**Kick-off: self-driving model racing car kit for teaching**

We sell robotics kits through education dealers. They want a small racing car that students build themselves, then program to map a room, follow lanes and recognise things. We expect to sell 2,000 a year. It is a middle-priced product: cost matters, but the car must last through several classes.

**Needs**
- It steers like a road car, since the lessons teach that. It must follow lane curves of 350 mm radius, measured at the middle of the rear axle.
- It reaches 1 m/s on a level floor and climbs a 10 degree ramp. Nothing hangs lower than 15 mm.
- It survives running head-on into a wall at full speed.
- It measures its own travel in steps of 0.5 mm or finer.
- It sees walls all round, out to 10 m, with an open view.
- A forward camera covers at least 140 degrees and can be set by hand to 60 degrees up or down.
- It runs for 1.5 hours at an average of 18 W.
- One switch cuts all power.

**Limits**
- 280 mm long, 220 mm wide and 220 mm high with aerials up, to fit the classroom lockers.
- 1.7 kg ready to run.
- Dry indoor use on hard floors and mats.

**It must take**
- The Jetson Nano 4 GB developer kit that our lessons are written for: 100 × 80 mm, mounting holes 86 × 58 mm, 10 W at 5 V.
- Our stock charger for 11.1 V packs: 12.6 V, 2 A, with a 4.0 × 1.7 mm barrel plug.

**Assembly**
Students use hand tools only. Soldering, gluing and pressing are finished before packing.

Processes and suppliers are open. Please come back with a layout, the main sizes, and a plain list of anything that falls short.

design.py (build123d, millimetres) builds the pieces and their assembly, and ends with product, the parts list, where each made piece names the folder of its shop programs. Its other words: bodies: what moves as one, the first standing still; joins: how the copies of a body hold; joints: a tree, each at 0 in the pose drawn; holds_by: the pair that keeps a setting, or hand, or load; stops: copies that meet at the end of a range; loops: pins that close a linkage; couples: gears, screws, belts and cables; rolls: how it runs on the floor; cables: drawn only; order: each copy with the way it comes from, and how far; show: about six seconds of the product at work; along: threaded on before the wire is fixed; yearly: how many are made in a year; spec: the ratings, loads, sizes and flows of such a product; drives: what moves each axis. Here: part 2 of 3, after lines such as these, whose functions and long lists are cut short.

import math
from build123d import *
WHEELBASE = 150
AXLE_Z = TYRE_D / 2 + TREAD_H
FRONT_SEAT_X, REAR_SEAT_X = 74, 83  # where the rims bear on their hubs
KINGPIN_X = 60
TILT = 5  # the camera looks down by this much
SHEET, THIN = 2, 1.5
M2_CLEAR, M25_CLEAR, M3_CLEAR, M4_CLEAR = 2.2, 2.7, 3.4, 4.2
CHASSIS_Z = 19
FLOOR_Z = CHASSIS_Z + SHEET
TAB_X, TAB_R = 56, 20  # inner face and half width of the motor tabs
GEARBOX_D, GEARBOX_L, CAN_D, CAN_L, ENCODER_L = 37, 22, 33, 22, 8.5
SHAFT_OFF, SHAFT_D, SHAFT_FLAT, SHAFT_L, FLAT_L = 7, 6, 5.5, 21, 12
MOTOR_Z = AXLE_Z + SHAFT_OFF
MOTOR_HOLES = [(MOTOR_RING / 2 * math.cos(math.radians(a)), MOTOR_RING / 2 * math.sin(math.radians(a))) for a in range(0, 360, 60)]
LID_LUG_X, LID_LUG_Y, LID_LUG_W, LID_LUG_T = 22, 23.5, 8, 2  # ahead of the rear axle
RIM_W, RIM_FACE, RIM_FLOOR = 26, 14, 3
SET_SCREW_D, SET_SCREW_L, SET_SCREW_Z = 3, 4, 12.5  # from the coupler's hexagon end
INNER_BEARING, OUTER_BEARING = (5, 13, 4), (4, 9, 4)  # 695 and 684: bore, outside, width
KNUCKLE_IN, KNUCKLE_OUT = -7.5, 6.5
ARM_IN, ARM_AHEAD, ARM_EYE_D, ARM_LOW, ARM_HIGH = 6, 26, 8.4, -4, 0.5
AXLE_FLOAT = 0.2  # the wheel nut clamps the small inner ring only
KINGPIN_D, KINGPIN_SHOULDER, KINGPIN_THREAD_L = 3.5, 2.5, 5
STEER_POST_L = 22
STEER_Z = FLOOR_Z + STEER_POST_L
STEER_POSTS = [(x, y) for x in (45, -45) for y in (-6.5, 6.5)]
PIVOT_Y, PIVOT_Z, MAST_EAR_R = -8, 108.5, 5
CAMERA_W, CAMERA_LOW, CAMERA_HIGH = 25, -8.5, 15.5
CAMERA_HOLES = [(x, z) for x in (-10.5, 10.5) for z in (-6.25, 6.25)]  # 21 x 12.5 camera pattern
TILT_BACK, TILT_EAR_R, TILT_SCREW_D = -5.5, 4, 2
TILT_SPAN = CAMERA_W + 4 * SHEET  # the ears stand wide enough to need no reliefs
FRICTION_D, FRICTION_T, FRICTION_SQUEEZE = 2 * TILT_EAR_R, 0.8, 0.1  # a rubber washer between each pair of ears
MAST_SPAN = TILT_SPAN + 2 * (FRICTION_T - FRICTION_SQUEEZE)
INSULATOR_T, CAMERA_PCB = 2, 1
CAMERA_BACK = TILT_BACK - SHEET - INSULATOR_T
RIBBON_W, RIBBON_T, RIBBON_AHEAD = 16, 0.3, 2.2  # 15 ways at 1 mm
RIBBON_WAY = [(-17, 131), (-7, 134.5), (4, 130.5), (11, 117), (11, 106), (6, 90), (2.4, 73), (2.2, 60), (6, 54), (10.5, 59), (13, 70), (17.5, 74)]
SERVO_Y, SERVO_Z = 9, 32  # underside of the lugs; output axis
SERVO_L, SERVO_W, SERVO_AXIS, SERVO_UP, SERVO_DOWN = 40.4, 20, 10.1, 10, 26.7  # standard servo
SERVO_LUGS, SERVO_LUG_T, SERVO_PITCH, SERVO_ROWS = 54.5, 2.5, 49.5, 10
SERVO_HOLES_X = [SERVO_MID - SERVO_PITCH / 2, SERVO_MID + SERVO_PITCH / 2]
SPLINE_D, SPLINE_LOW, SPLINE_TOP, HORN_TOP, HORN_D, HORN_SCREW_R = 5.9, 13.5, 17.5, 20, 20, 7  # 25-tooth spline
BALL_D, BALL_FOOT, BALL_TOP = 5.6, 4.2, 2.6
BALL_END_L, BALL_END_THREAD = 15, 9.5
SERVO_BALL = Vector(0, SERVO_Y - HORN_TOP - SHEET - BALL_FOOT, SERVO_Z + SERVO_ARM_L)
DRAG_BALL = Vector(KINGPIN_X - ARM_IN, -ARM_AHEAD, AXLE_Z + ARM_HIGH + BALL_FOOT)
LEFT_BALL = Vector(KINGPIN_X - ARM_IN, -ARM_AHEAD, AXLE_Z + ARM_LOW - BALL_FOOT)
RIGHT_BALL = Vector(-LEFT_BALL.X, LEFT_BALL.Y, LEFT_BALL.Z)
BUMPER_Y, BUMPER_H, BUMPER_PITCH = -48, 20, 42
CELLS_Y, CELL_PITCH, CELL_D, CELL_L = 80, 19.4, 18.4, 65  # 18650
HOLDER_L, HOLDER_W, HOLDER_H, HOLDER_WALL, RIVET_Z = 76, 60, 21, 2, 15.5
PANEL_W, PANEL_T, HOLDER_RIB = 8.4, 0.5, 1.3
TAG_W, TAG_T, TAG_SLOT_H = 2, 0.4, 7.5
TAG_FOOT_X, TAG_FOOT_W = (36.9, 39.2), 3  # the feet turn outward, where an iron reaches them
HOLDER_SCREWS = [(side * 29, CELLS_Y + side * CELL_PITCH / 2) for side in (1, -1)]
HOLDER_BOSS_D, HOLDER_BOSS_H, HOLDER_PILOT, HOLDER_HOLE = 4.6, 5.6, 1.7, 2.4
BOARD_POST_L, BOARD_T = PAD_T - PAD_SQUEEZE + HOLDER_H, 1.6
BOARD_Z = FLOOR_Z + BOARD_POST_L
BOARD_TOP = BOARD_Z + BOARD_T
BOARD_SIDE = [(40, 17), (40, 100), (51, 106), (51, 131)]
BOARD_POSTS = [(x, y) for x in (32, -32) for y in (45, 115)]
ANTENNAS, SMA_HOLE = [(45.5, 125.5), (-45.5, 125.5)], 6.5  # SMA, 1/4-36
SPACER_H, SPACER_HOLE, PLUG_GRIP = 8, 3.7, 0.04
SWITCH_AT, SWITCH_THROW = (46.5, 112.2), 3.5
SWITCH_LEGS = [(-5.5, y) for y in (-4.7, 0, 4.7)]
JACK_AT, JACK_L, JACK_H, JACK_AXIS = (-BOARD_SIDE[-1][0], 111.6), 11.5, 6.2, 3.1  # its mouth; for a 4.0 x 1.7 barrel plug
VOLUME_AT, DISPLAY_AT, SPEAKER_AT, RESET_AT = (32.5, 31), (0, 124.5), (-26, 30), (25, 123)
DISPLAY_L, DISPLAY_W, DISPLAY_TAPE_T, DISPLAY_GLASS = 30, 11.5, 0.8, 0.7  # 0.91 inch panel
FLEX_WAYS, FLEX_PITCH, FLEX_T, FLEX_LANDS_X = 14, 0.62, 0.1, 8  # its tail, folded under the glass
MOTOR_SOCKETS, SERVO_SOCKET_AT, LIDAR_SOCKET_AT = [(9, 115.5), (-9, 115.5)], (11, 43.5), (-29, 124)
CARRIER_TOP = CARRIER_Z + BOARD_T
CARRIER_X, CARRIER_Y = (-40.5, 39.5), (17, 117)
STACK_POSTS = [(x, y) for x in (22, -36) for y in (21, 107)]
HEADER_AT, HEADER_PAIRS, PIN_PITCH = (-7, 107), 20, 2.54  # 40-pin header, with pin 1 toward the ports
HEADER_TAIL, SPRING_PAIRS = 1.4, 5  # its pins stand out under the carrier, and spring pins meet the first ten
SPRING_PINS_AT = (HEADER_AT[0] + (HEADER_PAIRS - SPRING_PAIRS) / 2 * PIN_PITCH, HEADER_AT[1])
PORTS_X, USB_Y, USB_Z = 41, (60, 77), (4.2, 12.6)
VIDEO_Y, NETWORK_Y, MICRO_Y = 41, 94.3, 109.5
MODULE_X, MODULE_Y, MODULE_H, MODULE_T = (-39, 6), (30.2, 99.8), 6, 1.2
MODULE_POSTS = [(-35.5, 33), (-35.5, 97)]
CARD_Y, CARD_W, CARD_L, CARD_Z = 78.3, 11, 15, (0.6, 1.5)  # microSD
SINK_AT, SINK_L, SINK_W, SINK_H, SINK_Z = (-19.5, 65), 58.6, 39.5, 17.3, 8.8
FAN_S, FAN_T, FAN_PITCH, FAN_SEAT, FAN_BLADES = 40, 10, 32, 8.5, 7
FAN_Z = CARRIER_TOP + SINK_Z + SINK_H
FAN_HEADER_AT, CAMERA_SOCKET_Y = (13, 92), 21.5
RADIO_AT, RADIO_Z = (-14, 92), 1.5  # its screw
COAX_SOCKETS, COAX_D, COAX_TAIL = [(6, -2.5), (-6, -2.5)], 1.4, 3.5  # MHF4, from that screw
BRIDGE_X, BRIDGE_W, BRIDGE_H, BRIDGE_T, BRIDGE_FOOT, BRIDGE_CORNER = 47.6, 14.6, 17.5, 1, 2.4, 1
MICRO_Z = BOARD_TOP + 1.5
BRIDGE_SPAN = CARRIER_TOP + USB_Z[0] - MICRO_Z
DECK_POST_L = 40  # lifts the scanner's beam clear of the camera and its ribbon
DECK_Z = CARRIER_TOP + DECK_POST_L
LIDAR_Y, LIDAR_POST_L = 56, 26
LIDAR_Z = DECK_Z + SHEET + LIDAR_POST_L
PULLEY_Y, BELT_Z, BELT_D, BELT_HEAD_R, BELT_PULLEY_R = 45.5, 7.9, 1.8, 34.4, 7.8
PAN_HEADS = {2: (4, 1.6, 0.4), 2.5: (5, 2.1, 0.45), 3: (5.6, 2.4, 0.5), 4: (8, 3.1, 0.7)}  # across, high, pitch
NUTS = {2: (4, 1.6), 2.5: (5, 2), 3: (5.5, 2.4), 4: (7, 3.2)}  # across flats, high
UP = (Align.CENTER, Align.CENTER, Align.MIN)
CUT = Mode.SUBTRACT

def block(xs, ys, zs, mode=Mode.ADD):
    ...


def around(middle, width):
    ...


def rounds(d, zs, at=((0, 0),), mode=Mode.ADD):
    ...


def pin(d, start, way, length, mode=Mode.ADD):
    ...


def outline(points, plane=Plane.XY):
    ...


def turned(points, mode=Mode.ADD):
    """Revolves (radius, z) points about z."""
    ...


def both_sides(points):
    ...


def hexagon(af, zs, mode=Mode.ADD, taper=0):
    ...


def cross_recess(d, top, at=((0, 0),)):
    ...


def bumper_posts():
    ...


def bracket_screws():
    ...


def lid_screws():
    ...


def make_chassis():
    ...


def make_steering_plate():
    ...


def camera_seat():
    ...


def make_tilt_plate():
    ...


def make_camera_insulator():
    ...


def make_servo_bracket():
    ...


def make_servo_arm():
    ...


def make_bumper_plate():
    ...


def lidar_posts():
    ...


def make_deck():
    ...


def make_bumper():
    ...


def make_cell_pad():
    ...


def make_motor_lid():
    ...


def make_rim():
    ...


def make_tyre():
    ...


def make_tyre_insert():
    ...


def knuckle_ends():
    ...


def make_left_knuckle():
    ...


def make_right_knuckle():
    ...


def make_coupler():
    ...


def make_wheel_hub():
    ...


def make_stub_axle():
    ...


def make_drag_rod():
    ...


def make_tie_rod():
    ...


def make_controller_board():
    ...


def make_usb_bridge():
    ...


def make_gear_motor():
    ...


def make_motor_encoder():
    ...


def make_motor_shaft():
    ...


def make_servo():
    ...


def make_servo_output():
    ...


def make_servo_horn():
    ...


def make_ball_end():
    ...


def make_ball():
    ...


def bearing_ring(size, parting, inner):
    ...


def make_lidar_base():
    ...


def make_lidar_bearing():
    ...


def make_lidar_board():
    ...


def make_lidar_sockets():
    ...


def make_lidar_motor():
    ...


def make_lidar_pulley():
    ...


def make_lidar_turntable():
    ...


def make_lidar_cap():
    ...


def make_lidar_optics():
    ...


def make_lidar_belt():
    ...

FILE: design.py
# ---- Bought: computer, in the car's x and y, on the carrier's upper face


def make_carrier():
    back = PORTS_X - 14.5
    with BuildPart() as carrier:
        block(CARRIER_X, CARRIER_Y, (-BOARD_T, 0))
        fillet(carrier.edges().filter_by(Axis.Z), 1)
        rounds(M25_CLEAR, (-BOARD_T, 0), STACK_POSTS, CUT)
        block((back, PORTS_X), around(23.2, 9), (0, 6.5))  # barrel socket
        block((PORTS_X - 3.5, PORTS_X), around(23.2, 9), (0, 11))
        pin(8.2, (back, 23.2, 6.5), (1, 0, 0), 12)
        pin(6.3, (PORTS_X, 23.2, 6.5), (-1, 0, 0), 10, CUT)
        pin(2, (PORTS_X - 1.5, 23.2, 6.5), (-1, 0, 0), 9)
        block((MODULE_X[1] - 4, MODULE_X[1] + 3), (MODULE_Y[0] - 2, MODULE_Y[1] + 2), (0, 8.5))  # 260-pin module socket
        block((MODULE_X[1] - 4, MODULE_X[1]), MODULE_Y, (MODULE_H, MODULE_H + MODULE_T), CUT)
        block(around(RADIO_AT[0], 24), (RADIO_AT[1] - 33, RADIO_AT[1] - 27), (0, 3.4))  # M.2 socket
        block(around(RADIO_AT[0], 22), (RADIO_AT[1] - 30, RADIO_AT[1] - 27), (RADIO_Z, RADIO_Z + 0.8), CUT)
        rounds(4.5, (0, RADIO_Z), [RADIO_AT])
        rounds(2, (-BOARD_T, RADIO_Z), [RADIO_AT], CUT)
        block(around(HEADER_AT[0], HEADER_PAIRS * PIN_PITCH), around(HEADER_AT[1], 5), (0, 2.5))  # 40-pin header
        block(around(-36.5, 5), around(113.5, 5), (0, 2.5))
        block((-40, -33), (24.5, 29), (0, 1.4))  # regulators
        for y in (35, 50, 65):
            block((11, 17), around(y, 7), (0, 3))
    return carrier.part


def port_lips(y, z, width, height):
    """The flared lips above and beside a port's mouth."""
    out = (PORTS_X - 0.3, PORTS_X + 0.5)
    block(out, around(y, width - 2), (z + height / 2 + 0.3, z + height / 2 + 0.8))
    for side in (1, -1):
        block(out, around(y + side * (width / 2 + 0.7), 0.6), around(z, height - 1.4))


def shell_springs(y, top):
    """Two spring tongues, lanced in the roof of a port."""
    for middle in around(y, 6):
        block((PORTS_X - 9, PORTS_X - 2), around(middle, 2.6), (top - 0.3, top), CUT)
        block((PORTS_X - 9, PORTS_X - 2.5), around(middle, 1.6), (top - 0.3, top))


def make_carrier_ports():
    front, mouth = (PORTS_X - 11, PORTS_X), lambda y, z: Plane((PORTS_X, y, z), (0, 1, 0), (1, 0, 0))
    with BuildPart() as ports:
        block((PORTS_X - 17, PORTS_X), around(VIDEO_Y, 17.4), (0, 17.6))  # DisplayPort over HDMI
        for z, corners in ((13.6, [(-8, -1), (-6.6, -2.4), (8, -2.4), (8, 2.4), (-8, 2.4)]), (4, both_sides([(5.2, -2.3), (7, -0.6), (7, 2.3)]))):
            extrude(outline(corners, mouth(VIDEO_Y, z)), amount=9, dir=(-1, 0, 0), mode=CUT)
            port_lips(VIDEO_Y, z, 2 * max(corners)[0], 2 * max(corners)[1])
        block((PORTS_X - 1, PORTS_X), around(VIDEO_Y, 15), (7.2, 10.2), CUT)
        shell_springs(VIDEO_Y, 17.6)
        for y in USB_Y:
            block((PORTS_X - 17, PORTS_X), around(y, 13.6), (0, 15.7))
            shell_springs(y, 15.7)
            for z in USB_Z:
                block(front, around(y, 12), around(z, 4.5), CUT)  # USB A
                port_lips(y, z, 12, 4.5)
        block((PORTS_X - 21.3, PORTS_X), around(NETWORK_Y, 16), (0, 13.2))  # RJ45
        block((PORTS_X - 15, PORTS_X), around(NETWORK_Y, 13), (1, 10.8), CUT)
        block((PORTS_X - 6, PORTS_X), around(MICRO_Y, 7.6), (0, 2.8))  # micro USB
        extrude(outline(both_sides([(2.6, 0.5), (3.45, 1.3), (3.45, 2.3)]), mouth(MICRO_Y, 0)), amount=5, dir=(-1, 0, 0), mode=CUT)
        block((CARRIER_X[0] + 1.5, CARRIER_X[0] + CARD_L), around(CARD_Y, CARD_W + 3), (0, 2))  # card slot
        block((CARRIER_X[0], CARRIER_X[0] + CARD_L - 0.5), around(CARD_Y, CARD_W - PLUG_GRIP), CARD_Z, CUT)
    return ports.part


def make_usb_tongues():
    with BuildPart() as tongues:
        for y in USB_Y:
            for z in USB_Z:
                block((PORTS_X - 11, PORTS_X - 0.6), around(y, 11), (z + 0.05, z + 1.85))
    return tongues.part


def make_port_inserts():
    with BuildPart() as inserts:
        block((PORTS_X - 9, PORTS_X - 1), around(VIDEO_Y, 13), around(13.9, 1.6))
        block((PORTS_X - 9, PORTS_X - 1), around(VIDEO_Y, 11), around(4.4, 1.4))
        block((PORTS_X - 1, PORTS_X - 0.3), around(VIDEO_Y, 15), (7.2, 10.2))
        block((PORTS_X - 15, PORTS_X - 0.3), around(NETWORK_Y, 13), (1, 10.8))
        block((PORTS_X - 14, PORTS_X), around(NETWORK_Y, 11.8), (3.6, 10.2), CUT)
        block((PORTS_X - 14, PORTS_X), around(NETWORK_Y, 6.2), (1.6, 3.6), CUT)
        for y in around(NETWORK_Y, 10):
            block((PORTS_X - 1, PORTS_X), around(y, 2.6), (1.3, 2.7))  # link lamps
        block((PORTS_X - 5, PORTS_X - 1), around(MICRO_Y, 5), (1.4, 2))
    return inserts.part


def make_carrier_pins():
    with BuildPart() as pins:
        with Locations((*HEADER_AT, 2.5)):
            with GridLocations(PIN_PITCH, PIN_PITCH, HEADER_PAIRS, 2):
                Box(0.64, 0.64, 6, align=UP)
        with Locations((*HEADER_AT, -BOARD_T - HEADER_TAIL)):
            with GridLocations(PIN_PITCH, PIN_PITCH, HEADER_PAIRS, 2):
                Cone(0.35, 0.8, HEADER_TAIL, align=UP)  # their soldered tails
        with Locations((-36.5, 113.5, 2.5)):
            with GridLocations(2.54, 2.54, 2, 2):
                Box(0.64, 0.64, 6, align=UP)
        with Locations((-39.3, 52, 0)):
            with GridLocations(0, 2.54, 1, 12):
                Box(1, 0.8, 1.2, align=UP)
        rounds(5, (0, MODULE_H), MODULE_POSTS)
        rounds(2.5, (0.5, MODULE_H), MODULE_POSTS, CUT)
    return pins.part


def make_carrier_sockets():
    x, y = FAN_HEADER_AT
    with BuildPart() as sockets:
        for middle in (0, -21.5):  # camera ribbons
            block(around(middle, 20.5), around(CAMERA_SOCKET_Y, 3.5), (0, 5.5))
            block(around(middle, RIBBON_W), around(CAMERA_SOCKET_Y, RIBBON_T - PLUG_GRIP), (1.5, 5.5), CUT)
        block(around(x, 6), around(y, 11), (0, 6))  # fan
        block(around(x, 4.4), around(y, 9.6), (2, 6), CUT)
    return sockets.part


def make_computer_module():
    top = MODULE_H + MODULE_T
    with BuildPart() as module:
        block(MODULE_X, MODULE_Y, (MODULE_H, top))
        rounds(M25_CLEAR, (MODULE_H, top), MODULE_POSTS, CUT)
        block(around(SINK_AT[0], 23), around(SINK_AT[1], 23), (top, SINK_Z))  # processor
        for y in (44, 86):
            block(around(SINK_AT[0], 15), around(y, 10), (top, top + 1))  # memory
    return module.part


def make_memory_card():
    with BuildPart() as card:
        block((CARRIER_X[0] - 0.5, CARRIER_X[0] + CARD_L - 0.5), around(CARD_Y, CARD_W), CARD_Z)
    return card.part


def fan_holes():
    return [(x, y) for x in around(0, FAN_PITCH) for y in around(0, FAN_PITCH)]


def make_heat_sink():
    half = SINK_W / 2
    with BuildPart() as sink:
        with BuildSketch(Plane.XZ):
            Rectangle(SINK_W, 2.5, align=(Align.CENTER, Align.MIN))
            with GridLocations(4.6, 0, 6, 1):
                Rectangle(1.1, SINK_H, align=(Align.CENTER, Align.MIN))
            for side in (1, -1):
                add(outline([(side * 11.5, SINK_H - 3.5), (side * 18, SINK_H - 3.5), (side * half, SINK_H - 1.2), (side * half, SINK_H), (side * 11.5, SINK_H)]))
            for z in (3.6, 7.8):  # fins on the open side
                add(outline([(-11.5, z), (-half, z + 2.6), (-half, z + 3.6), (-11.5, z + 1.2)]))
            with Locations((half, 0)):
                Rectangle(1.1, SINK_H, align=(Align.MAX, Align.MIN))
        extrude(amount=SINK_L / 2, both=True)
        rounds(2.5, (SINK_H - 4, SINK_H), fan_holes(), CUT)
    return sink.part


def make_radio_card():  # M.2 2230
    with BuildPart() as card:
        block(around(0, 22), (-30, 0), (0, 0.8))
        block(around(0, 19), (-25, -5.5), (0.8, 2.2))
        rounds(COAX_D, (0.8, 1.5), COAX_SOCKETS)
        rounds(2.4, (0, 1), mode=CUT)
    return card.part


def make_antenna_plug():
    with BuildPart() as plug:
        rounds(2.2, (0.9, 2.1))
        block(around(0, 1.4), (0, COAX_TAIL), (0.9, 2.1))
        rounds(COAX_D - PLUG_GRIP, (0.9, 1.5), mode=CUT)
    return plug.part


def make_fan_frame():
    with BuildPart() as frame:
        with BuildSketch():
            RectangleRounded(FAN_S, FAN_S, 3)
            Circle(18.9, mode=CUT)
        extrude(amount=FAN_T)
        with BuildSketch(Plane.XY.offset(FAN_T)):  # pockets between the ring and the corner bosses
            RectangleRounded(FAN_S - 1.6, FAN_S - 1.6, 2.2)
            Circle(FAN_S / 2 - 0.2, mode=CUT)
            with Locations(*fan_holes()):
                Circle(3.5, mode=CUT)
        extrude(amount=-4, mode=CUT)
        with BuildSketch(Plane.XY.offset(2)):  # the lead's recess
            with Locations((-FAN_S / 2, -12.4)):
                Rectangle(6, 11, align=Align.MIN)
            Circle(FAN_S / 2 - 0.2, mode=CUT)
        extrude(amount=FAN_T, mode=CUT)
        block((-FAN_S / 2, 2 - FAN_S / 2), around(-9, 1.2), (0, 2), CUT)  # and its slit
        rounds(21, (0, 2))
        with PolarLocations(0, 4):
            block((9, 19.2), (-1.5, 1.5), (0, 2))
        rounds(3.2, (0, FAN_T), fan_holes(), CUT)
        rounds(5.6, (FAN_SEAT, FAN_T), fan_holes(), CUT)
        rounds(3, (2, 7))  # spindle
    return frame.part


def make_fan_rotor():
    low, high, hub, tip = 2.4, FAN_T - 0.5, 11, 18.3
    with BuildPart() as blade:
        for r, lean in ((hub - 1, 45), (tip + 1, 30)):
            c, s = math.cos(math.radians(lean)), math.sin(math.radians(lean))
            half = 0.42 * (high - low) / s
            with BuildSketch(Plane((r, 0, (low + high) / 2), (0, c, s), (1, 0, 0))):
                with BuildLine():
                    ThreePointArc((-half, 0), (0, 1.3), (half, 0))
                    ThreePointArc((half, 0), (0, 0.5), (-half, 0))
                make_face()
        loft()
        rounds(2 * tip, (low, high), mode=Mode.INTERSECT)
    with BuildPart() as rotor:
        rounds(2 * hub, (low, high))
        fillet(rotor.edges().group_by(Axis.Z)[-1], 0.6)
        with PolarLocations(0, FAN_BLADES):
            add(blade.part)
        rounds(3.06, (low, 7.1), mode=CUT)
        rounds(3.6, (high - 0.4, high), mode=CUT)  # gate dimple
    return rotor.part


# ---- Bought: camera, with z along its view from the back of its board


def make_camera():
    with BuildPart() as camera:
        extrude(camera_seat(), amount=CAMERA_PCB)
        block(around(0, 13.5), around(0, 13.5), (CAMERA_PCB, 4.5))
        rounds(4, (CAMERA_PCB, 5), [(9, 0), (-9, 0)])
        block(around(0, 18), around(0, 4), (CAMERA_PCB, 5))
        turned([(0, 4.5), (6.7, 4.5), (6.7, 9), (5.7, 9), (5.7, 12.6), (7, 12.6), (7, 16), (6.4, 16.4), (5.4, 16.4), (5.4, 16), (0, 16)])
        block(around(0, 14.2), around(0, 3.4), (4.5, 8.6))  # ribs of the lens holder
        for z in (9.5, 10, 10.5, 11):  # the lens's M12 x 0.5 focusing thread
            turned([(5.7, z - 0.2), (5.7, z + 0.2), (5.4, z)], CUT)
        block(around(0, 21), (CAMERA_HIGH - 5.5, CAMERA_HIGH), (CAMERA_PCB, 3.4))  # ribbon socket
        block(around(0, RIBBON_W), (CAMERA_HIGH - 4, CAMERA_HIGH), around(RIBBON_AHEAD, RIBBON_T), CUT)
    return camera.part


def make_camera_lens():
    with BuildPart() as lens:
        with BuildSketch(Plane.XZ):
            with BuildLine():
                Polyline((0, 17.6), (0, 16), (5.4, 16))
                RadiusArc((5.4, 16), (0, 17.6), -9.9)
            make_face()
        revolve(axis=Axis.Z)
    return lens.part


TILT_PLACE = Pos(0, PIVOT_Y, PIVOT_Z) * Rot(TILT, 0, 0)
CAMERA_PLACE = TILT_PLACE * Pos(0, CAMERA_BACK, 0) * Rot(90, 0, 0)


def ribbon_points():
    """From the floor of the camera's socket to the floor of the computer's."""
    start = [(CAMERA_PLACE * Pos(0, CAMERA_HIGH + rise, RIBBON_AHEAD)).position for rise in (-4, 2)]
    return [*start, *[Vector(0, y, z) for y, z in RIBBON_WAY], *[Vector(0, CAMERA_SOCKET_Y, CARRIER_TOP + z) for z in (8, 1.5)]]


def make_ribbon():
    points = [Vector(p.Y, p.Z) for p in ribbon_points()]
    way = (points[1] - points[0]).normalized()
    middle = Edge.make_spline(points[1:-1], [way, Vector(0, -1)], scale=False)
    aside = lambda at, along, side: at + Vector(-along.Y, along.X) * side * RIBBON_T / 2
    with BuildPart() as ribbon:
        with BuildSketch(Plane.YZ):
            with BuildLine():
                one, other = [Spline(*[aside(middle @ (k / 60), middle % (k / 60), side) for k in range(61)]) for side in (1, -1)]
                Polyline(one @ 0, aside(points[0], way, 1), aside(points[0], way, -1), other @ 0)
                Polyline(one @ 1, aside(points[-1], Vector(0, -1), 1), aside(points[-1], Vector(0, -1), -1), other @ 1)
            make_face()
        extrude(amount=RIBBON_W / 2, both=True)
    return ribbon.part


# ---- Bought: parts of the controller board, each with z rising from the face that it is soldered to


def cell_rows():
    return [(k * CELL_PITCH, 1 if k else -1) for k in (-1, 0, 1)]  # place, and the way its plus end points


def make_cell_holder():
    length = HOLDER_L - 2 * PANEL_T
    bosses = [(-x, y - CELLS_Y) for x, y in HOLDER_SCREWS]  # it hangs upside down
    with BuildPart() as holder:
        block(around(0, length), around(0, HOLDER_W), (0, HOLDER_H))
        for y, way in cell_rows():
            block(around(0, HOLDER_L), around(y, PANEL_W), (0, HOLDER_H))
        for y in (*around(0, CELL_PITCH), *around(0, HOLDER_W - HOLDER_RIB)):
            block(around(0, HOLDER_L), around(y, HOLDER_RIB), (0, HOLDER_H))
        block(around(0, HOLDER_L - 2 * HOLDER_WALL), around(0, HOLDER_W - 2.2), (HOLDER_WALL, HOLDER_H), CUT)
        for y in around(0, CELL_PITCH):
            block(around(0, length), around(y, 0.8), (0, 11))
        rounds(HOLDER_BOSS_D, (0, HOLDER_BOSS_H), bosses)
        rounds(HOLDER_PILOT, (0, HOLDER_BOSS_H), bosses, CUT)
        for y, way in cell_rows():
            for side in (1, -1):
                end = side * HOLDER_L / 2
                block((end, end - side * HOLDER_WALL), around(y, TAG_W), (0, TAG_SLOT_H), CUT)
                block((end, end - side * HOLDER_WALL), around(y, TAG_FOOT_W + 1.4), (0, 1.4), CUT)  # room for the solder
                pin(2.2, (end, y, RIVET_Z), (-side, 0, 0), HOLDER_WALL, CUT)
    return holder.part


def make_cell_contacts():
    z, wall, tip, heel = HOLDER_WALL + CELL_D / 2, HOLDER_L / 2 - HOLDER_WALL, CELL_L / 2 - 0.2, TAG_FOOT_X[0]
    leaf = [(wall, 4), (wall, 18), (wall - 0.9, 18), (tip, z + 1), (tip, z - 2), (tip + TAG_T, z - 2), (tip + TAG_T, z + 0.9), (wall - 0.6, 17.6), (wall - TAG_T, 17.6), (wall - TAG_T, 4)]
    with BuildPart() as contacts:
        for y, way in cell_rows():
            for side in (1, -1):
                extrude(outline([(side * u, v) for u, v in leaf], Plane.XZ.offset(-y)), amount=3, both=True)
                pin(2.2, (side * wall, y, RIVET_Z), (side, 0, 0), 0.9)  # rivet
                block((side * wall, side * heel), around(y, TAG_W), (4, 4 + TAG_T))  # the tag: through the wall, up to the board, and outward
                block((side * heel, side * (heel + TAG_T)), around(y, TAG_W), (0, 4 + TAG_T))
                block([side * x for x in TAG_FOOT_X], around(y, TAG_FOOT_W), (0, TAG_T))
    return contacts.part


def make_cell():
    with BuildPart() as cell:
        rounds(CELL_D, (0, CELL_L - 1.2))
        fillet(cell.edges().filter_by(GeomType.CIRCLE), 0.5)
        rounds(6.6, (0, CELL_L))
    return cell.part


def make_switch():  # the legs of this and the other soldered parts end at the board's face
    with BuildPart() as switch:
        block(around(0, 7), around(0, 12.8), (0, 6.5))
        block((-2, 3), around(0, 6 + SWITCH_THROW), (1, 5.5), CUT)
        block((3, 3.5), around(0, 3.2 + SWITCH_THROW), (1.6, 4.9), CUT)
        for x, y in SWITCH_LEGS:
            block((x, -3.5), around(y, 1), (3, 3.6))
            block(around(x, 0.6), around(y, 1), (0, 3.6))
    return switch.part


def make_switch_slider():
    with BuildPart() as slider:
        block((-1.95, 2.95), around(0, 6), (1.05, 5.45))
        block((2.95, 8), around(0, 3), (1.7, 4.8))
        for y in (-0.8, 0.8):
            block((7.6, 8), around(y, 0.5), (1.7, 4.8), CUT)
    return slider.part


def make_charge_socket():
    with BuildPart() as socket:
        block((-JACK_L, 0), (-4.8, 3.2), (0, JACK_H))
        pin(4.3, (0, 0, JACK_AXIS), (-1, 0, 0), 9, CUT)
        pin(1.65, (-1, 0, JACK_AXIS), (-1, 0, 0), 9)
    return socket.part


def make_volume_wheel():
    with BuildPart() as wheel:
        rounds(10, (0, 1.6))
        rounds(15, (1.6, 4))
        with PolarLocations(7.5, 36):
            rounds(0.7, (1.6, 4), mode=CUT)
        rounds(3, (3.6, 4), mode=CUT)
    return wheel.part


def make_display():
    ledge = DISPLAY_TAPE_T + DISPLAY_GLASS
    with BuildPart() as display:
        block(around(0, DISPLAY_L), around(0, DISPLAY_W), (DISPLAY_TAPE_T, ledge))
        block((-DISPLAY_L / 2, DISPLAY_L / 2 - 3.4), around(0, DISPLAY_W), (ledge, ledge + DISPLAY_GLASS))
        block(around(-1.7, 24.4), around(0, 7.6), around(ledge + DISPLAY_GLASS, 0.2), CUT)
    return display.part


def make_display_flex():
    high, width, end = DISPLAY_TAPE_T + DISPLAY_GLASS + FLEX_T, (FLEX_WAYS + 0.5) * FLEX_PITCH, DISPLAY_L / 2
    with BuildPart() as flex:
        with BuildSketch(Plane.XZ):
            with Locations((end, high / 2)):
                Circle(high / 2)
                Circle(high / 2 - FLEX_T, mode=CUT)
                Rectangle(high, high, align=(Align.MIN, Align.CENTER), mode=Mode.INTERSECT)
        extrude(amount=width / 2, both=True)
        block((end - 1.5, end), around(0, width), (high - FLEX_T, high))
        block((FLEX_LANDS_X - 1, end), around(0, width), (0, FLEX_T))
    return flex.part


def make_display_tape():
    with BuildPart() as tape:
        block((1 - DISPLAY_L / 2, FLEX_LANDS_X - 4), around(0, DISPLAY_W - 1.5), (0, DISPLAY_TAPE_T))
    return tape.part


def make_speaker():
    with BuildPart() as speaker:
        rounds(22, (0, 8.5))
        rounds(18, (7.5, 8.5), mode=CUT)
        with PolarLocations(5, 6):
            rounds(2, (6, 8.5), mode=CUT)
    return speaker.part


def make_spring_pins():  # at their working height, each with its cup round a tail of the computer's header
    work = SPACER_H - HEADER_TAIL
    with BuildPart() as pins:
        block(around(0, SPRING_PAIRS * PIN_PITCH), around(0, 5), (0, 2.5))
        with GridLocations(PIN_PITCH, PIN_PITCH, SPRING_PAIRS, 2):
            rounds(1.5, (2.5, 4.6))
            rounds(1, (4.6, work - 0.6))
            rounds(1.7, (work - 0.6, work + 0.4))
            rounds(1.2, (work, work + 0.4), mode=CUT)
    return pins.part


def make_spacer():
    with BuildPart() as spacer:
        rounds(5.1, (0, SPACER_H))
        rounds(SPACER_HOLE - 0.2, (-1.4, 0))
        rounds(2.5, (-1.4, SPACER_H), mode=CUT)
    return spacer.part


def keyed_socket(length, width, height):
    with BuildPart() as socket:
        block(around(0, length), around(0, width), (0, height))
        block(around(0, length - 1.2), around(0, width - 1.2), (1.5, height), CUT)
        block(around(0, 2), (0, width), (height - 2, height), CUT)
    return socket.part


def keyed_plug(length, width, height, proud=2):
    with BuildPart() as plug:
        block(around(0, length - 1.2 + PLUG_GRIP), around(0, width - 1.2 + PLUG_GRIP), (1.5, height + proud))
        block(around(0, 2), (0, width / 2), (height - 2, height + proud))
    return plug.part


def make_fan_plug():
    with BuildPart() as plug:
        block(around(0, 4.4 + PLUG_GRIP), around(0, 9.6 + PLUG_GRIP), (2, 13))
    return plug.part


def make_micro_socket():
    with BuildPart() as socket:
        block((-5.5, 0), around(0, 7.6), (0, 2.8))
        block((-4.5, 0), around(0, 6.9), around(MICRO_Z - BOARD_TOP, 1.8), CUT)
    return socket.part


def make_micro_plug():
    with BuildPart() as plug:
        block(around(0, 6.9 + PLUG_GRIP), around(0, 1.8 + PLUG_GRIP), (BOARD_SIDE[0][0] - 4.5 - BRIDGE_X, 0))
        block(around(0, 7.6), around(0, 3), (-4, 0))
    return plug.part


def make_usb_plug():
    depth = PORTS_X - 11 - BRIDGE_X
    with BuildPart() as plug:
        block(around(0, 12 + PLUG_GRIP), around(0, 4.5 + PLUG_GRIP), (depth, 0))
        block(around(0, 11.2), (0, 1.95), (depth, depth + 11), CUT)
    return plug.part


# ---- Bought: antennas, on the controller board's upper face


def make_antenna():
    with BuildPart() as antenna:  # a stub that ends well under the scanner's beam
        turned([(0, 55), (0, 9.4), (3.175, 9.4), (3.175, 5), (4.4, 5), (4.8, 5.4), (4.8, 12), (4.6, 12.4), (4, 55)])
        fillet(antenna.edges().group_by(Axis.Z)[-1], 2)
        with PolarLocations(4.9, 20):
            rounds(0.8, (5, 11.5), mode=CUT)  # grip of the coupling nut
    return antenna.part


def make_antenna_socket():
    with BuildPart() as socket:
        rounds(6.35, (-BOARD_T, 9.4))
        hexagon(8, (-BOARD_T - 2, -BOARD_T))
        rounds(3, (-BOARD_T - 8, -BOARD_T))
    return socket.part


def make_antenna_nut():
    with BuildPart() as nut:
        rounds(10, (0, 0.7))  # captive washer
        hexagon(8, (0.7, 2.7))
        rounds(6.35, (0, 2.7), mode=CUT)
    return nut.part


# ---- Bought: fasteners


def pan_screw(d, length):
    across, high, pitch = PAN_HEADS[d]
    with BuildPart() as screw:
        rounds(across, (0, high))
        fillet(screw.edges().group_by(Axis.Z)[-1], 0.55 * high)
        rounds(d, (-length, 0))
        chamfer(screw.edges().group_by(Axis.Z)[0], 0.6 * pitch)
        cross_recess(0.55 * across, high)
    return screw.part


def nut(d, collar=0):
    af, high = NUTS[d]
    with BuildPart() as part:
        hexagon(af, (0, high))
        turned([(0, 0), (af / 2, 0), (0.6 * af, 0.08 * af), (0.6 * af, high - 0.08 * af), (af / 2, high), (0, high)], Mode.INTERSECT)
        if collar:
            turned([(0, high), (0.47 * af, high), (0.47 * af, high + 0.6 * collar), (0.4 * af, high + collar), (0, high + collar)])
        rounds(d, (0, high + collar), mode=CUT)
    return part.part


def standoff(d, af, length, stud=0):
    with BuildPart() as post:
        hexagon(af, (0, length))
        rounds(d, (length - 7, length), mode=CUT)
        if stud:
            rounds(d, (-stud, 0))
        else:
            rounds(d, (0, 7), mode=CUT)
    return post.part


def make_holder_screw():
    with BuildPart() as screw:
        rounds(4.2, (0, 1.8))
        fillet(screw.edges().group_by(Axis.Z)[-1], 0.7)
        turned([(0, 0), (1.1, 0), (1.1, -4.7), (0.2, -6.5), (0, -6.5)])
        cross_recess(2.2, 1.8)
    return screw.part


def make_friction_washer():
    with BuildPart() as washer:
        rounds(FRICTION_D, (0, FRICTION_T))
        rounds(M2_CLEAR, (0, FRICTION_T), mode=CUT)
    return washer.part


def make_set_screw():
    with BuildPart() as screw:
        rounds(SET_SCREW_D, (-SET_SCREW_L, 0))
        chamfer(screw.edges().group_by(Axis.Z)[0], 0.35)
        hexagon(1.5, (-1.6, 0), CUT)
    return screw.part


def make_kingpin():
    with BuildPart() as screw:
        rounds(5.5, (0, 1.6))
        fillet(screw.edges().group_by(Axis.Z)[-1], 0.9)
        rounds(KINGPIN_D, (-KINGPIN_SHOULDER, 0))
        rounds(2.5, (-KINGPIN_SHOULDER - KINGPIN_THREAD_L, 0))
        cross_recess(2.8, 1.6)
    return screw.part


def make_thumb_screw():
    with BuildPart() as screw:
        rounds(5.6, (0, 4))
        chamfer(screw.edges().group_by(Axis.Z)[-1], 0.4)
        with PolarLocations(2.85, 20):
            rounds(0.5, (0.6, 4), mode=CUT)
        rounds(TILT_SCREW_D, (-5, 0))
    return screw.part


# ---- Places


def facing(at, way, across=None):
    """A piece's z along way."""
    return Plane(at, x_dir=across, z_dir=way).location


def outward(side, x, y=0, z=AXLE_Z):
    """On an axle: z outward, y up."""
    return facing((side * x, y, z), (side, 0, 0), (0, side, 0))


def inward(side, x, y=0):
    return facing((side * x, y, AXLE_Z), (-side, 0, 0), (0, -side, 0))


def above(points, z):
    return [Pos(x, y, z) for x, y in points]


def below(points, z):
    return [Pos(x, y, z) * Rot(0, 180, 0) for x, y in points]


def ball_end_place(ball, other, axis):
    """The shank points at the other ball; the eye lies as square to the ball's screw as it can."""
    way = (other - ball).normalized()
    return facing(ball, Vector(axis) - way * way.dot(Vector(axis)), way)


SIDES = (1, -1)  # left, right
WHEELS = [outward(s, FRONT_SEAT_X) for s in SIDES] + [outward(s, REAR_SEAT_X, WHEELBASE) for s in SIDES]

SERVO_PLACE = Pos(0, SERVO_Y, SERVO_Z) * Rot(90, 0, 0)
LIDAR_PLACE = Pos(0, LIDAR_Y, LIDAR_Z)
COMPUTER_PLACE = Pos(0, 0, CARRIER_TOP)
BRIDGE_PLACE = facing((BRIDGE_X, USB_Y[1], MICRO_Z), (1, 0, 0), (0, 1, 0))
DRAG_WAY = (DRAG_BALL - SERVO_BALL).normalized()
MOTOR_SOCKET, LIDAR_SOCKET, SERVO_SOCKET = (14, 4.6, 6), (11.5, 4, 4.7), (9.2, 4, 8.5)  # six ways at 2.0, seven at 1.25, three at 2.54
SERVO_PLUG_PROUD = 7

if __name__ == "__main__":
    m3x5, m3x6, m3x8, m3x10 = [pan_screw(3, length) for length in (5, 6, 8, 10)]
    m25x6, m3_nut = pan_screw(2.5, 6), nut(3, 1.6)
    rim, tyre, ball, ball_end, kingpin = make_rim(), make_tyre(), make_ball(), make_ball_end(), make_kingpin()
    tyre_places = [place * Pos(0, 0, RIM_FACE - RIM_W / 2) for place in WHEELS]
    motors = [outward(s, TAB_X, WHEELBASE) for s in SIDES]
    inner_bearings = [outward(s, KINGPIN_X + KNUCKLE_IN) for s in SIDES]
    outer_bearings = [outward(s, KINGPIN_X + KNUCKLE_OUT - OUTER_BEARING[2]) for s in SIDES]
    kingpins = [(s * KINGPIN_X, 0) for s in SIDES]
    low, high = knuckle_ends()
    holder = below([(0, CELLS_Y)], BOARD_Z)[0]
    servo_socket, display, radio = below([SERVO_SOCKET_AT], BOARD_Z)[0], Pos(*DISPLAY_AT, BOARD_TOP), COMPUTER_PLACE * Pos(*RADIO_AT, RADIO_Z)
    switch = Pos(*SWITCH_AT, BOARD_Z) * Rot(180, 0, 0)
    fan = Pos(*SINK_AT, FAN_Z)
    link_nut, m2x8, m2_nut, antenna, spacer, insert = nut(2.5, 0.75), pan_screw(2, 8), nut(2), make_antenna(), make_spacer(), make_tyre_insert()
    assembly = Compound(children=[
        Pos(0, 0, CHASSIS_Z) * make_chassis(),  # Chassis-1
        *[place * make_gear_motor() for place in motors],  # Gear motor
        *[place * make_motor_encoder() for place in motors],  # Motor encoder
        *[place * make_motor_shaft() for place in motors],  # Motor shaft
        *[place * Pos(u, v + SHAFT_OFF, SHEET) * m3x5 for place in motors for u, v in MOTOR_HOLES],  # Motor screw
        *[inward(s, REAR_SEAT_X, WHEELBASE) * make_coupler() for s in SIDES],  # Coupler
        *[Pos(s * (REAR_SEAT_X - SET_SCREW_Z), WHEELBASE, AXLE_Z + SHAFT_FLAT - SHAFT_D / 2 + SET_SCREW_L) * make_set_screw() for s in SIDES],  # Set screw
        Pos(0, WHEELBASE, FLOOR_Z) * make_motor_lid(),  # Motor lid-1
        *[place * m3x10 for place in below(lid_screws(), CHASSIS_Z)],  # Lid screw
        *[place * m3_nut for place in above(lid_screws(), FLOOR_Z + LID_LUG_T)],  # Lid nut
        SERVO_PLACE * make_servo(),  # Servo-1
        SERVO_PLACE * make_servo_output(),  # Servo output-1
        SERVO_PLACE * make_servo_horn(),  # Servo horn-1
        SERVO_PLACE * Pos(0, 0, HORN_TOP) * make_servo_arm(),  # Servo arm-1
        SERVO_PLACE * Pos(0, 0, HORN_TOP) * m3x6,  # Horn screw-1
        *[SERVO_PLACE * Pos(s * HORN_SCREW_R, 0, HORN_TOP + SHEET) * pan_screw(2, 5) for s in SIDES],  # Arm screw
        *[Pos(x, SERVO_Y, FLOOR_Z) * make_servo_bracket() for x in SERVO_HOLES_X],  # Servo bracket
        *[SERVO_PLACE * Pos(x, y, SERVO_LUG_T) * m3x10 for x in SERVO_HOLES_X for y in around(0, SERVO_ROWS)],  # Servo screw
        *[SERVO_PLACE * place * m3_nut for place in below([(x, y) for x in SERVO_HOLES_X for y in around(0, SERVO_ROWS)], -THIN)],  # Servo nut
        *[place * m3x8 for place in below(bracket_screws(), CHASSIS_Z)],  # Bracket screw
        *[place * m3_nut for place in above(bracket_screws(), FLOOR_Z + THIN)],  # Bracket nut
        Pos(KINGPIN_X, 0, AXLE_Z) * make_left_knuckle(),  # Left knuckle-1
        Pos(-KINGPIN_X, 0, AXLE_Z) * make_right_knuckle(),  # Right knuckle-1
        *[place * bearing_ring(INNER_BEARING, 7.6, False) for place in inner_bearings],  # Large bearing outer ring
        *[place * bearing_ring(INNER_BEARING, 7.6, True) for place in inner_bearings],  # Large bearing inner ring
        *[place * bearing_ring(OUTER_BEARING, 5.6, False) for place in outer_bearings],  # Small bearing outer ring
        *[place * bearing_ring(OUTER_BEARING, 5.6, True) for place in outer_bearings],  # Small bearing inner ring
        *[place * Pos(0, 0, -AXLE_FLOAT) * make_stub_axle() for place in inner_bearings],  # Stub axle
        *[inward(s, FRONT_SEAT_X) * make_wheel_hub() for s in SIDES],  # Wheel hub
        *[place * kingpin for place in below(kingpins, AXLE_Z + low - KINGPIN_SHOULDER) + above(kingpins, AXLE_Z + high + KINGPIN_SHOULDER)],  # Kingpin
        facing((SERVO_BALL + DRAG_BALL) / 2, DRAG_WAY) * make_drag_rod(),  # Drag rod-1
        facing((LEFT_BALL + RIGHT_BALL) / 2, (1, 0, 0)) * make_tie_rod(),  # Tie rod-1
        ball_end_place(SERVO_BALL, DRAG_BALL, (0, -1, 0)) * ball_end,  # Ball end-1
        ball_end_place(DRAG_BALL, SERVO_BALL, (0, 0, 1)) * ball_end,  # Ball end-2
        ball_end_place(LEFT_BALL, RIGHT_BALL, (0, 0, -1)) * ball_end,  # Ball end-3
        ball_end_place(RIGHT_BALL, LEFT_BALL, (0, 0, -1)) * ball_end,  # Ball end-4
        facing(SERVO_BALL, (0, -1, 0)) * ball,  # Ball-1
        Pos(DRAG_BALL) * ball,  # Ball-2
        facing(LEFT_BALL, (0, 0, -1)) * ball,  # Ball-3
        facing(RIGHT_BALL, (0, 0, -1)) * ball,  # Ball-4
        facing(SERVO_BALL, (0, -1, 0)) * Pos(0, 0, BALL_TOP) * pan_screw(2.5, 12),  # Servo link screw-1
        Pos(DRAG_BALL) * Pos(0, 0, BALL_TOP) * pan_screw(2.5, 22),  # Left link screw-1
        Pos(RIGHT_BALL.X, RIGHT_BALL.Y, AXLE_Z + ARM_HIGH) * pan_screw(2.5, 16),  # Right link screw-1
        facing(SERVO_BALL, (0, 1, 0)) * Pos(0, 0, BALL_FOOT + SHEET) * link_nut,  # Link nut-1
        *[facing(at, (0, 0, -1)) * Pos(0, 0, BALL_TOP) * link_nut for at in (LEFT_BALL, RIGHT_BALL)],  # Link nut
        *[place * standoff(3, 5, STEER_POST_L) for place in above(STEER_POSTS, FLOOR_Z)],  # Steering post
        *[place * standoff(3, 5, BUMPER_H) for place in above(bumper_posts(), FLOOR_Z)],  # Bumper post
        *[place * standoff(3, 5, BOARD_POST_L) for place in above(BOARD_POSTS, FLOOR_Z)],  # Board post
        *[place * m3x6 for place in below(STEER_POSTS + bumper_posts() + BOARD_POSTS, CHASSIS_Z)],  # Floor screw
        Pos(0, 0, STEER_Z) * make_steering_plate(),  # Steering plate-1
        *[place * m3x6 for place in above(STEER_POSTS, STEER_Z + SHEET)],  # Plate screw
        Pos(0, BUMPER_Y, FLOOR_Z) * make_bumper(),  # Bumper-1
        Pos(0, BUMPER_Y, FLOOR_Z + BUMPER_H) * make_bumper_plate(),  # Bumper plate-1
        *[place * m3x6 for place in above(bumper_posts(), FLOOR_Z + BUMPER_H + SHEET)],  # Bumper screw
        Pos(0, 0, FLOOR_Z) * make_cell_pad(),  # Cell pad-1
        Pos(0, 0, BOARD_Z) * make_controller_board(),  # Controller board-1
        *[place * m3x6 for place in above(BOARD_POSTS, BOARD_TOP)],  # Board screw
        holder * make_cell_holder(),  # Cell holder-1
        holder * make_cell_contacts(),  # Cell contacts-1
        *[place * make_holder_screw() for place in above(HOLDER_SCREWS, BOARD_TOP)],  # Holder screw
        *[holder * facing((-way * CELL_L / 2, y, HOLDER_WALL + CELL_D / 2), (way, 0, 0)) * make_cell() for y, way in cell_rows()],  # Cell
        switch * make_switch(),  # Power switch-1
        switch * Pos(0, -SWITCH_THROW / 2, 0) * make_switch_slider(),  # Switch slider-1
        below([JACK_AT], BOARD_Z)[0] * make_charge_socket(),  # Charge socket-1
        below([SPEAKER_AT], BOARD_Z)[0] * make_speaker(),  # Speaker-1
        Pos(*VOLUME_AT, BOARD_TOP) * make_volume_wheel(),  # Volume wheel-1
        display * make_display(),  # Display-1
        display * make_display_flex(),  # Display flex-1
        display * make_display_tape(),  # Display tape-1
        Pos(*SPRING_PINS_AT, BOARD_TOP) * make_spring_pins(),  # Spring pins-1
        Pos(BOARD_SIDE[0][0], USB_Y[1], BOARD_TOP) * make_micro_socket(),  # Micro USB socket-1
        *[place * spacer for place in above(STACK_POSTS, BOARD_TOP)],  # Spacer
        *[place * keyed_socket(*MOTOR_SOCKET) for place in below(MOTOR_SOCKETS, BOARD_Z)],  # Motor socket
        *[place * keyed_plug(*MOTOR_SOCKET) for place in below(MOTOR_SOCKETS, BOARD_Z)],  # Motor plug
        Pos(*LIDAR_SOCKET_AT, BOARD_TOP) * keyed_socket(*LIDAR_SOCKET),  # Lidar socket-1
        Pos(*LIDAR_SOCKET_AT, BOARD_TOP) * keyed_plug(*LIDAR_SOCKET),  # Lidar plug-1
        servo_socket * keyed_socket(*SERVO_SOCKET),  # Servo socket-1
        servo_socket * keyed_plug(*SERVO_SOCKET, SERVO_PLUG_PROUD),  # Servo plug-1
        *[place * make_antenna_socket() for place in above(ANTENNAS, BOARD_TOP)],  # Antenna socket
        *[place * make_antenna_nut() for place in above(ANTENNAS, BOARD_TOP)],  # Antenna nut
        *[place * antenna for place in above(ANTENNAS, BOARD_TOP)],  # Antenna
        COMPUTER_PLACE * make_carrier(),  # Carrier-1
        COMPUTER_PLACE * make_carrier_ports(),  # Carrier ports-1
        COMPUTER_PLACE * make_usb_tongues(),  # USB tongues-1
        COMPUTER_PLACE * make_port_inserts(),  # Port inserts-1
        COMPUTER_PLACE * make_carrier_pins(),  # Carrier pins-1
        COMPUTER_PLACE * make_carrier_sockets(),  # Carrier sockets-1
        COMPUTER_PLACE * make_computer_module(),  # Computer module-1
        COMPUTER_PLACE * Pos(*SINK_AT, SINK_Z) * make_heat_sink(),  # Heat sink-1
        COMPUTER_PLACE * make_memory_card(),  # Memory card-1
        *[place * pan_screw(2.5, 5) for place in above(MODULE_POSTS, CARRIER_TOP + MODULE_H + MODULE_T)],  # Module screw
        radio * make_radio_card(),  # Radio card-1
        radio * Pos(0, 0, 0.8) * pan_screw(2, 3),  # Radio screw-1
        *[radio * place * make_antenna_plug() for place in above(COAX_SOCKETS, 0)],  # Antenna plug
        fan * make_fan_frame(),  # Fan frame-1
        fan * make_fan_rotor(),  # Fan rotor-1
        *[fan * place * pan_screw(2.5, 12) for place in above(fan_holes()[:2], FAN_SEAT)],  # Fan screw
        COMPUTER_PLACE * Pos(*FAN_HEADER_AT) * make_fan_plug(),  # Fan plug-1
        BRIDGE_PLACE * make_usb_bridge(),  # USB bridge-1
        BRIDGE_PLACE * make_micro_plug(),  # Micro USB plug-1
        BRIDGE_PLACE * Pos(0, BRIDGE_SPAN, 0) * make_usb_plug(),  # USB plug-1
        *[place * standoff(2.5, 4.7, DECK_POST_L, 6) for place in above(STACK_POSTS, CARRIER_TOP)],  # Deck post
        Pos(0, 0, DECK_Z) * make_deck(),  # Deck-1
        *[place * m25x6 for place in above(STACK_POSTS, DECK_Z + SHEET)],  # Deck screw
        LIDAR_PLACE * make_lidar_base(),  # Lidar base-1
        LIDAR_PLACE * make_lidar_bearing(),  # Lidar bearing-1
        LIDAR_PLACE * make_lidar_board(),  # Lidar board-1
        LIDAR_PLACE * make_lidar_sockets(),  # Lidar sockets-1
        LIDAR_PLACE * Pos(0, PULLEY_Y) * make_lidar_motor(),  # Lidar motor-1
        LIDAR_PLACE * Pos(0, PULLEY_Y) * make_lidar_pulley(),  # Lidar pulley-1
        LIDAR_PLACE * make_lidar_turntable(),  # Lidar turntable-1
        LIDAR_PLACE * make_lidar_optics(),  # Lidar optics-1
        LIDAR_PLACE * make_lidar_cap(),  # Lidar cap-1
        LIDAR_PLACE * Pos(0, 0, BELT_Z) * make_lidar_belt(),  # Lidar belt-1
        *[place * standoff(2.5, 4.5, LIDAR_POST_L) for place in above(lidar_posts(), DECK_Z + SHEET)],  # Lidar post
        *[place * m25x6 for place in below(lidar_posts(), DECK_Z)],  # Lidar screw
        TILT_PLACE * make_tilt_plate(),  # Tilt plate-1
        *[outward(s, TILT_SPAN / 2, PIVOT_Y, PIVOT_Z) * make_friction_washer() for s in SIDES],  # Friction washer
        CAMERA_PLACE * Pos(0, 0, -INSULATOR_T) * make_camera_insulator(),  # Camera insulator-1
        CAMERA_PLACE * make_camera(),  # Camera-1
        CAMERA_PLACE * make_camera_lens(),  # Camera lens-1
        *[CAMERA_PLACE * place * m2x8 for place in above(CAMERA_HOLES, CAMERA_PCB)],  # Camera screw
        *[CAMERA_PLACE * place * m2_nut for place in below(CAMERA_HOLES, -INSULATOR_T - SHEET)],  # Camera nut
        *[outward(s, MAST_SPAN / 2 + SHEET, PIVOT_Y, PIVOT_Z) * make_thumb_screw() for s in SIDES],  # Thumb screw
        make_ribbon(),  # Camera ribbon-1
        *[place * rim for place in WHEELS],  # Rim
        *[place * tyre for place in tyre_places],  # Tyre
        *[place * insert for place in tyre_places],  # Tyre insert
        *[place * Pos(0, 0, RIM_FLOOR) * nut(4, 1.8) for place in WHEELS[:2]],  # Wheel nut
        *[place * Pos(0, 0, RIM_FLOOR) * pan_screw(4, 8) for place in WHEELS[2:]],  # Wheel screw
    ])


# ---- The product


def copies(name, last, first=1):
    return [f"{name}-{k}" for k in range(first, last + 1)]


def thread(d, pitch, start, end, male=False):
    return {"male": male, "d": d, "pitch": pitch, "from": list(start), "to": list(end)}


def made(folder, material, finish, **more):
    return {"folder": folder, "material": material, "finish": finish, **more}


def unit(name, material, finish, grams, **more):
    return {"bought": name, "material": material, "finish": finish, "grams": grams, **more}


def screw(size, finish="nickel"):
    return {"bought": f"ISO7045 {size}", "finish": finish}


def locking_screw(size):
    return screw(f"{size} with locking patch")


def post(length, grams):
    ends = [thread(3, 0.5, (0, 0, 0), (0, 0, 7)), thread(3, 0.5, (0, 0, length), (0, 0, length - 7))]
    return unit(f"hexagon standoff M3 x {length}, female-female, 5 across flats, brass", "brass", "brass", grams, threads=ends)


def lead(d, finish, points, first=None, last=None, body="frame"):
    """A cable through points, each with the direction from the one before to the one after."""
    at = [Vector(p) for p in points]
    ways = [(at[min(k + 1, len(at) - 1)] - at[max(k - 1, 0)]).normalized() for k in range(len(at))]
    ways[0], ways[-1] = Vector(first or ways[0]), Vector(last or ways[-1])
    return {"d": d, "finish": finish, "through": [["frame" if k else body, list(p), list(w)] for k, (p, w) in enumerate(zip(at, ways))]}


def put(names, way=None, travel=20, **more):
    return {"put": [names] if isinstance(names, str) else names, **({"from": list(way), "travel": travel} if way else {}), **more}


def motor_lead(side):
    """Flat, six ways, with a loop that lets its plug come out through the chassis's window."""
    x, y = MOTOR_SOCKETS[side < 0]
    start = side * (TAB_X - GEARBOX_L - CAN_L - ENCODER_L + 2.5)
    loop = [(side * u, v, z) for u, v, z in ((7, 128, 29), (12, 125.5, 34.5), (20, 125, 40), (26, 121, 37), (24, 117, 31), (16, 115.5, 29), (10.5, 115.5, 32.5))]
    way = [(start, WHEELBASE - 7, MOTOR_Z - 11.5), (start, 134, 28.5), *loop, (x, y, BOARD_Z - MOTOR_SOCKET[2] - 2)]
    return lead(1.2, "black plastic", way, (0, -1, 0), (0, 0, 1))


def servo_lead(k, finish):
    x, y = SERVO_SOCKET_AT
    rise = 1.25 * k
    way = [(-SERVO_AXIS, 31.5, SERVO_Z + rise), (-19, 29, 30 + rise), (-24, 20, 33 + rise), (-22, 15.3, 41 + rise), (-12, 15.3, 44.5 + rise), (10, 15.3, 44.5 + rise), (30, 15.5, 44.5 + rise),
           (39, 24, 42 + rise), (39.5, 36, 38 + rise), (38.5, 45, 35 + rise), (32, 48.9, 34.5 + rise), (24, 47, 30 + rise), (x + 6 + k, y + 0.5, 25.5 + rise),
           (x + PIN_PITCH * k, y, BOARD_Z - SERVO_SOCKET[2] - SERVO_PLUG_PROUD)]
    return lead(1.2, finish, way, (-1, 0, 0), (0, 0, 1))


def fan_lead(k, finish):
    x, y = FAN_HEADER_AT
    rise = 1.25 * k
    way = [(SINK_AT[0] - FAN_S / 2, 55 + rise, FAN_Z + 1.5), (-44, 60, 89.5 + rise), (-45, 72, 92.5 + rise), (-44, 88, 84 + rise), (-40, 100, 73 + rise), (-30, 101.5, 74 + rise), (-10, 100, 81 + rise),
           (4, 97 + 1.25 * k, 83), (x - 1, y + 2 * k, 78), (x, y + 2.54 * k, CARRIER_TOP + 13)]
    return lead(1.1, finish, way, (-1, 0.3, 0.2), (0, 0, -1))


def antenna_lead(side):
    x, y = ANTENNAS[side < 0]
    u, v = COAX_SOCKETS[side < 0]
    way = [(RADIO_AT[0] + u, RADIO_AT[1] + v + COAX_TAIL, CARRIER_TOP + RADIO_Z + 1.5), (-22 + side * 4, 99.5 + side * 0.6, 61.8), (-34, 102.2 + side * 0.6, 62), (-43, 101, 59), (-47 - side, 99.5, 47), (-48 - side, 103, 34)]
    way += [(-44, 117, 30), (-32, 122, 31), (0, 125, 34), (34, 123, 30.5), (x - 2, y, 31.5)] if side > 0 else [(-47, 114, 28), (x, y - 2, 30.5)]
    return lead(1.1, "black plastic", [*way, (x, y, BOARD_Z - 8)], (0, 1, 0), (0, 0, 1))


def knuckle_steps(name, k, side):
    return [put(f"{name} knuckle-1"),
            put([f"Large bearing outer ring-{k}", f"Large bearing inner ring-{k}"], (-side, 0, 0)),
            put([f"Small bearing outer ring-{k}", f"Small bearing inner ring-{k}"], (side, 0, 0)),
            put(f"Stub axle-{k}", (-side, 0, 0), 40)]


def wheel_steps(k, side):
    steps = [put(f"Tyre-{k}"), put(f"Tyre insert-{k}", (side, 0, 0), 35), put(f"Rim-{k}", (side, 0, 0), 35)]  # then glue is run under both beads
    return [{"group": f"wheel {k}", "steps": steps}, put(f"@wheel {k}", (side, 0, 0), 35)]


def wheel(k):
    return [f"Rim-{k}", f"Tyre-{k}", f"Tyre insert-{k}"]


GREEN, BLACK, ALLOY = "#5fae3c anodised aluminium", "#232325 anodised aluminium", "aluminium 5052-H32"
MOTOR = "gear motor 37 mm, 12 V, 1:19, 526 rpm, 0.076 N m, 11-line Hall encoder"
SERVO = "hobby servo standard 55 g, metal gears, 6 V, 0.88 N m"
LIDAR = "lidar scanner RPLIDAR A1, 360 degrees, 12 m, 5 V 2 W, with motor, belt and posts"
CARRIER = "Jetson Nano developer kit carrier B01, 5 V"
MODULE = "Jetson Nano module 4 GB with heat sink, 5 V 10 W"
FAN = "axial fan 40 x 40 x 10 with brushless motor, 5 V 1 W, 11 m3/h"
CAMERA = "camera module IMX219, 8 MP, 160 degrees, 3.3 V"
HOLDER = "battery holder 3 x 18650, 76 x 60 x 21, with surface solder tags and two screw bosses, 11.1 V"
DISPLAY = "OLED panel 0.91 inch, 128 x 32, SSD1306, 14-way tail at 0.62, 3.3 V"
SWITCH = "slide switch SK-12D10, right-angled, 6 A"
BALL_END = "ball link M3, nylon, with brass ball of bore 2.6"  # its nylon grips the rod's thread as a lock nut does; whole turns set the toe
LIDAR_FIXED = ["Lidar base-1", "Lidar bearing-1", "Lidar board-1", "Lidar sockets-1", "Lidar motor-1", "Lidar belt-1", *copies("Lidar post", 4)]
LIDAR_HEAD = ["Lidar turntable-1", "Lidar optics-1", "Lidar cap-1"]
ON_TOP = ["Volume wheel-1", "Spring pins-1", "Micro USB socket-1", "Lidar socket-1", *copies("Spacer", 4)]
UNDERNEATH = ["Charge socket-1", "Speaker-1", "Servo socket-1", *copies("Motor socket", 2)]
ABOVE, BENEATH, AHEAD, LEFT, RIGHT = (0, 0, 1), (0, 0, -1), (0, -1, 0), (1, 0, 0), (-1, 0, 0)
VIEW = Vector(0, -1, 0).rotate(Axis.X, TILT)

product = {
    "name": "Lidar racing-car robot",
    "yearly": 2000,
    "pieces": {
        "Chassis": made("chassis", ALLOY, GREEN),
        "Steering plate": made("steering_plate", ALLOY, GREEN),
        "Tilt plate": made("tilt_plate", ALLOY, GREEN),
        "Servo bracket": made("servo_bracket", ALLOY, GREEN),
        "Servo arm": made("servo_arm", ALLOY, GREEN),
        "Bumper plate": made("bumper_plate", ALLOY, GREEN),
        "Deck": made("deck", ALLOY, BLACK),
        "Camera insulator": made("camera_insulator", "acrylic", "#8fdc3c plastic"),
        "Bumper": made("bumper", "foam", "black foam"),  # EVA, as is the pad
        "Cell pad": made("cell_pad", "foam", "black foam"),
        "Motor lid": made("motor_lid", "ABS", "#cfe8b0 plastic"),
        "Rim": made("rim", "ABS", "#1668d8 metallic paint"),
        "Tyre": made("tyre", "rubber NR", "black rubber"),
        "Left knuckle": made("left_knuckle", "PA6-GF30", "black plastic"),
        "Right knuckle": made("right_knuckle", "PA6-GF30", "black plastic"),
        "Coupler": made("coupler", "brass C360", "brass"),
        "Wheel hub": made("wheel_hub", "brass C360", "brass"),
        "Stub axle": made("stub_axle", "free-cutting steel 11SMnPb30", "zinc steel"),
        "Drag rod": made("drag_rod", "stainless steel 304", "stainless steel"),
        "Tie rod": made("tie_rod", "stainless steel 304", "stainless steel"),
        "Controller board": made("controller_board", "FR4", "black"),
        "USB bridge": made("usb_bridge", "FR4", "black"),
        "Gear motor": unit(MOTOR, "steel", "zinc steel", 148, threads=[thread(3, 0.5, (u, v + SHAFT_OFF, 0), (u, v + SHAFT_OFF, -4)) for u, v in MOTOR_HOLES]),
        "Motor encoder": unit(MOTOR, "FR4", "black plastic", 7),
        "Motor shaft": unit(MOTOR, "steel", "steel", 6),
        "Servo": unit(SERVO, "PA6-GF30", "black plastic", 54),
        "Servo output": unit(SERVO, "brass", "brass", 1, threads=[thread(3, 0.5, (0, 0, SPLINE_TOP), (0, 0, SPLINE_TOP - 5))]),
        "Servo horn": unit("servo disc horn 20 mm, 25 teeth, aluminium", "aluminium", "aluminium", 2.5, threads=[thread(2, 0.4, (x, 0, HORN_TOP), (x, 0, SPLINE_TOP)) for x in (HORN_SCREW_R, -HORN_SCREW_R)]),
        "Ball end": unit(BALL_END, "PA6", "black plastic", 0.4, threads=[thread(3, 0.5, (BALL_END_L, 0, 0), (BALL_END_L - BALL_END_THREAD, 0, 0))]),
        "Ball": unit(BALL_END, "brass", "brass", 0.7),
        "Large bearing outer ring": {"bought": "BEARING 695"},
        "Large bearing inner ring": {"bought": "BEARING 695"},
        "Small bearing outer ring": {"bought": "BEARING 684"},
        "Small bearing inner ring": {"bought": "BEARING 684"},
        "Tyre insert": unit("foam insert for 65 mm model tyres, 48 x 61 x 17", "foam", "dark grey foam", 0.7),
        "Lidar base": unit(LIDAR, "ABS", "black plastic", 32),
        "Lidar bearing": unit(LIDAR, "steel", "steel", 24),
        "Lidar board": unit(LIDAR, "FR4", "#1f6a3c plastic", 14),
        "Lidar sockets": unit(LIDAR, "PA6", "white plastic", 1),
        "Lidar motor": unit(LIDAR, "steel", "zinc steel", 40),
        "Lidar pulley": unit(LIDAR, "acetal", "black plastic", 2),
        "Lidar turntable": unit(LIDAR, "ABS", "black plastic", 20),
        "Lidar optics": unit(LIDAR, "PC", "black plastic", 18),
        "Lidar cap": unit(LIDAR, "ABS", "black plastic", 14),
        "Lidar belt": unit(LIDAR, "rubber", "black rubber", 0.7, flexible=True),
        "Lidar post": unit(LIDAR, "aluminium", BLACK, 1.1, threads=[thread(2.5, 0.45, (0, 0, 0), (0, 0, 7))]),
        "Carrier": unit(CARRIER, "FR4", "black plastic", 40, threads=[thread(2, 0.4, (*RADIO_AT, RADIO_Z), (*RADIO_AT, -BOARD_T))]),
        "Carrier ports": unit(CARRIER, "steel", "nickel", 24),
        "USB tongues": unit(CARRIER, "PBT", "#1e7fe0 plastic", 1),
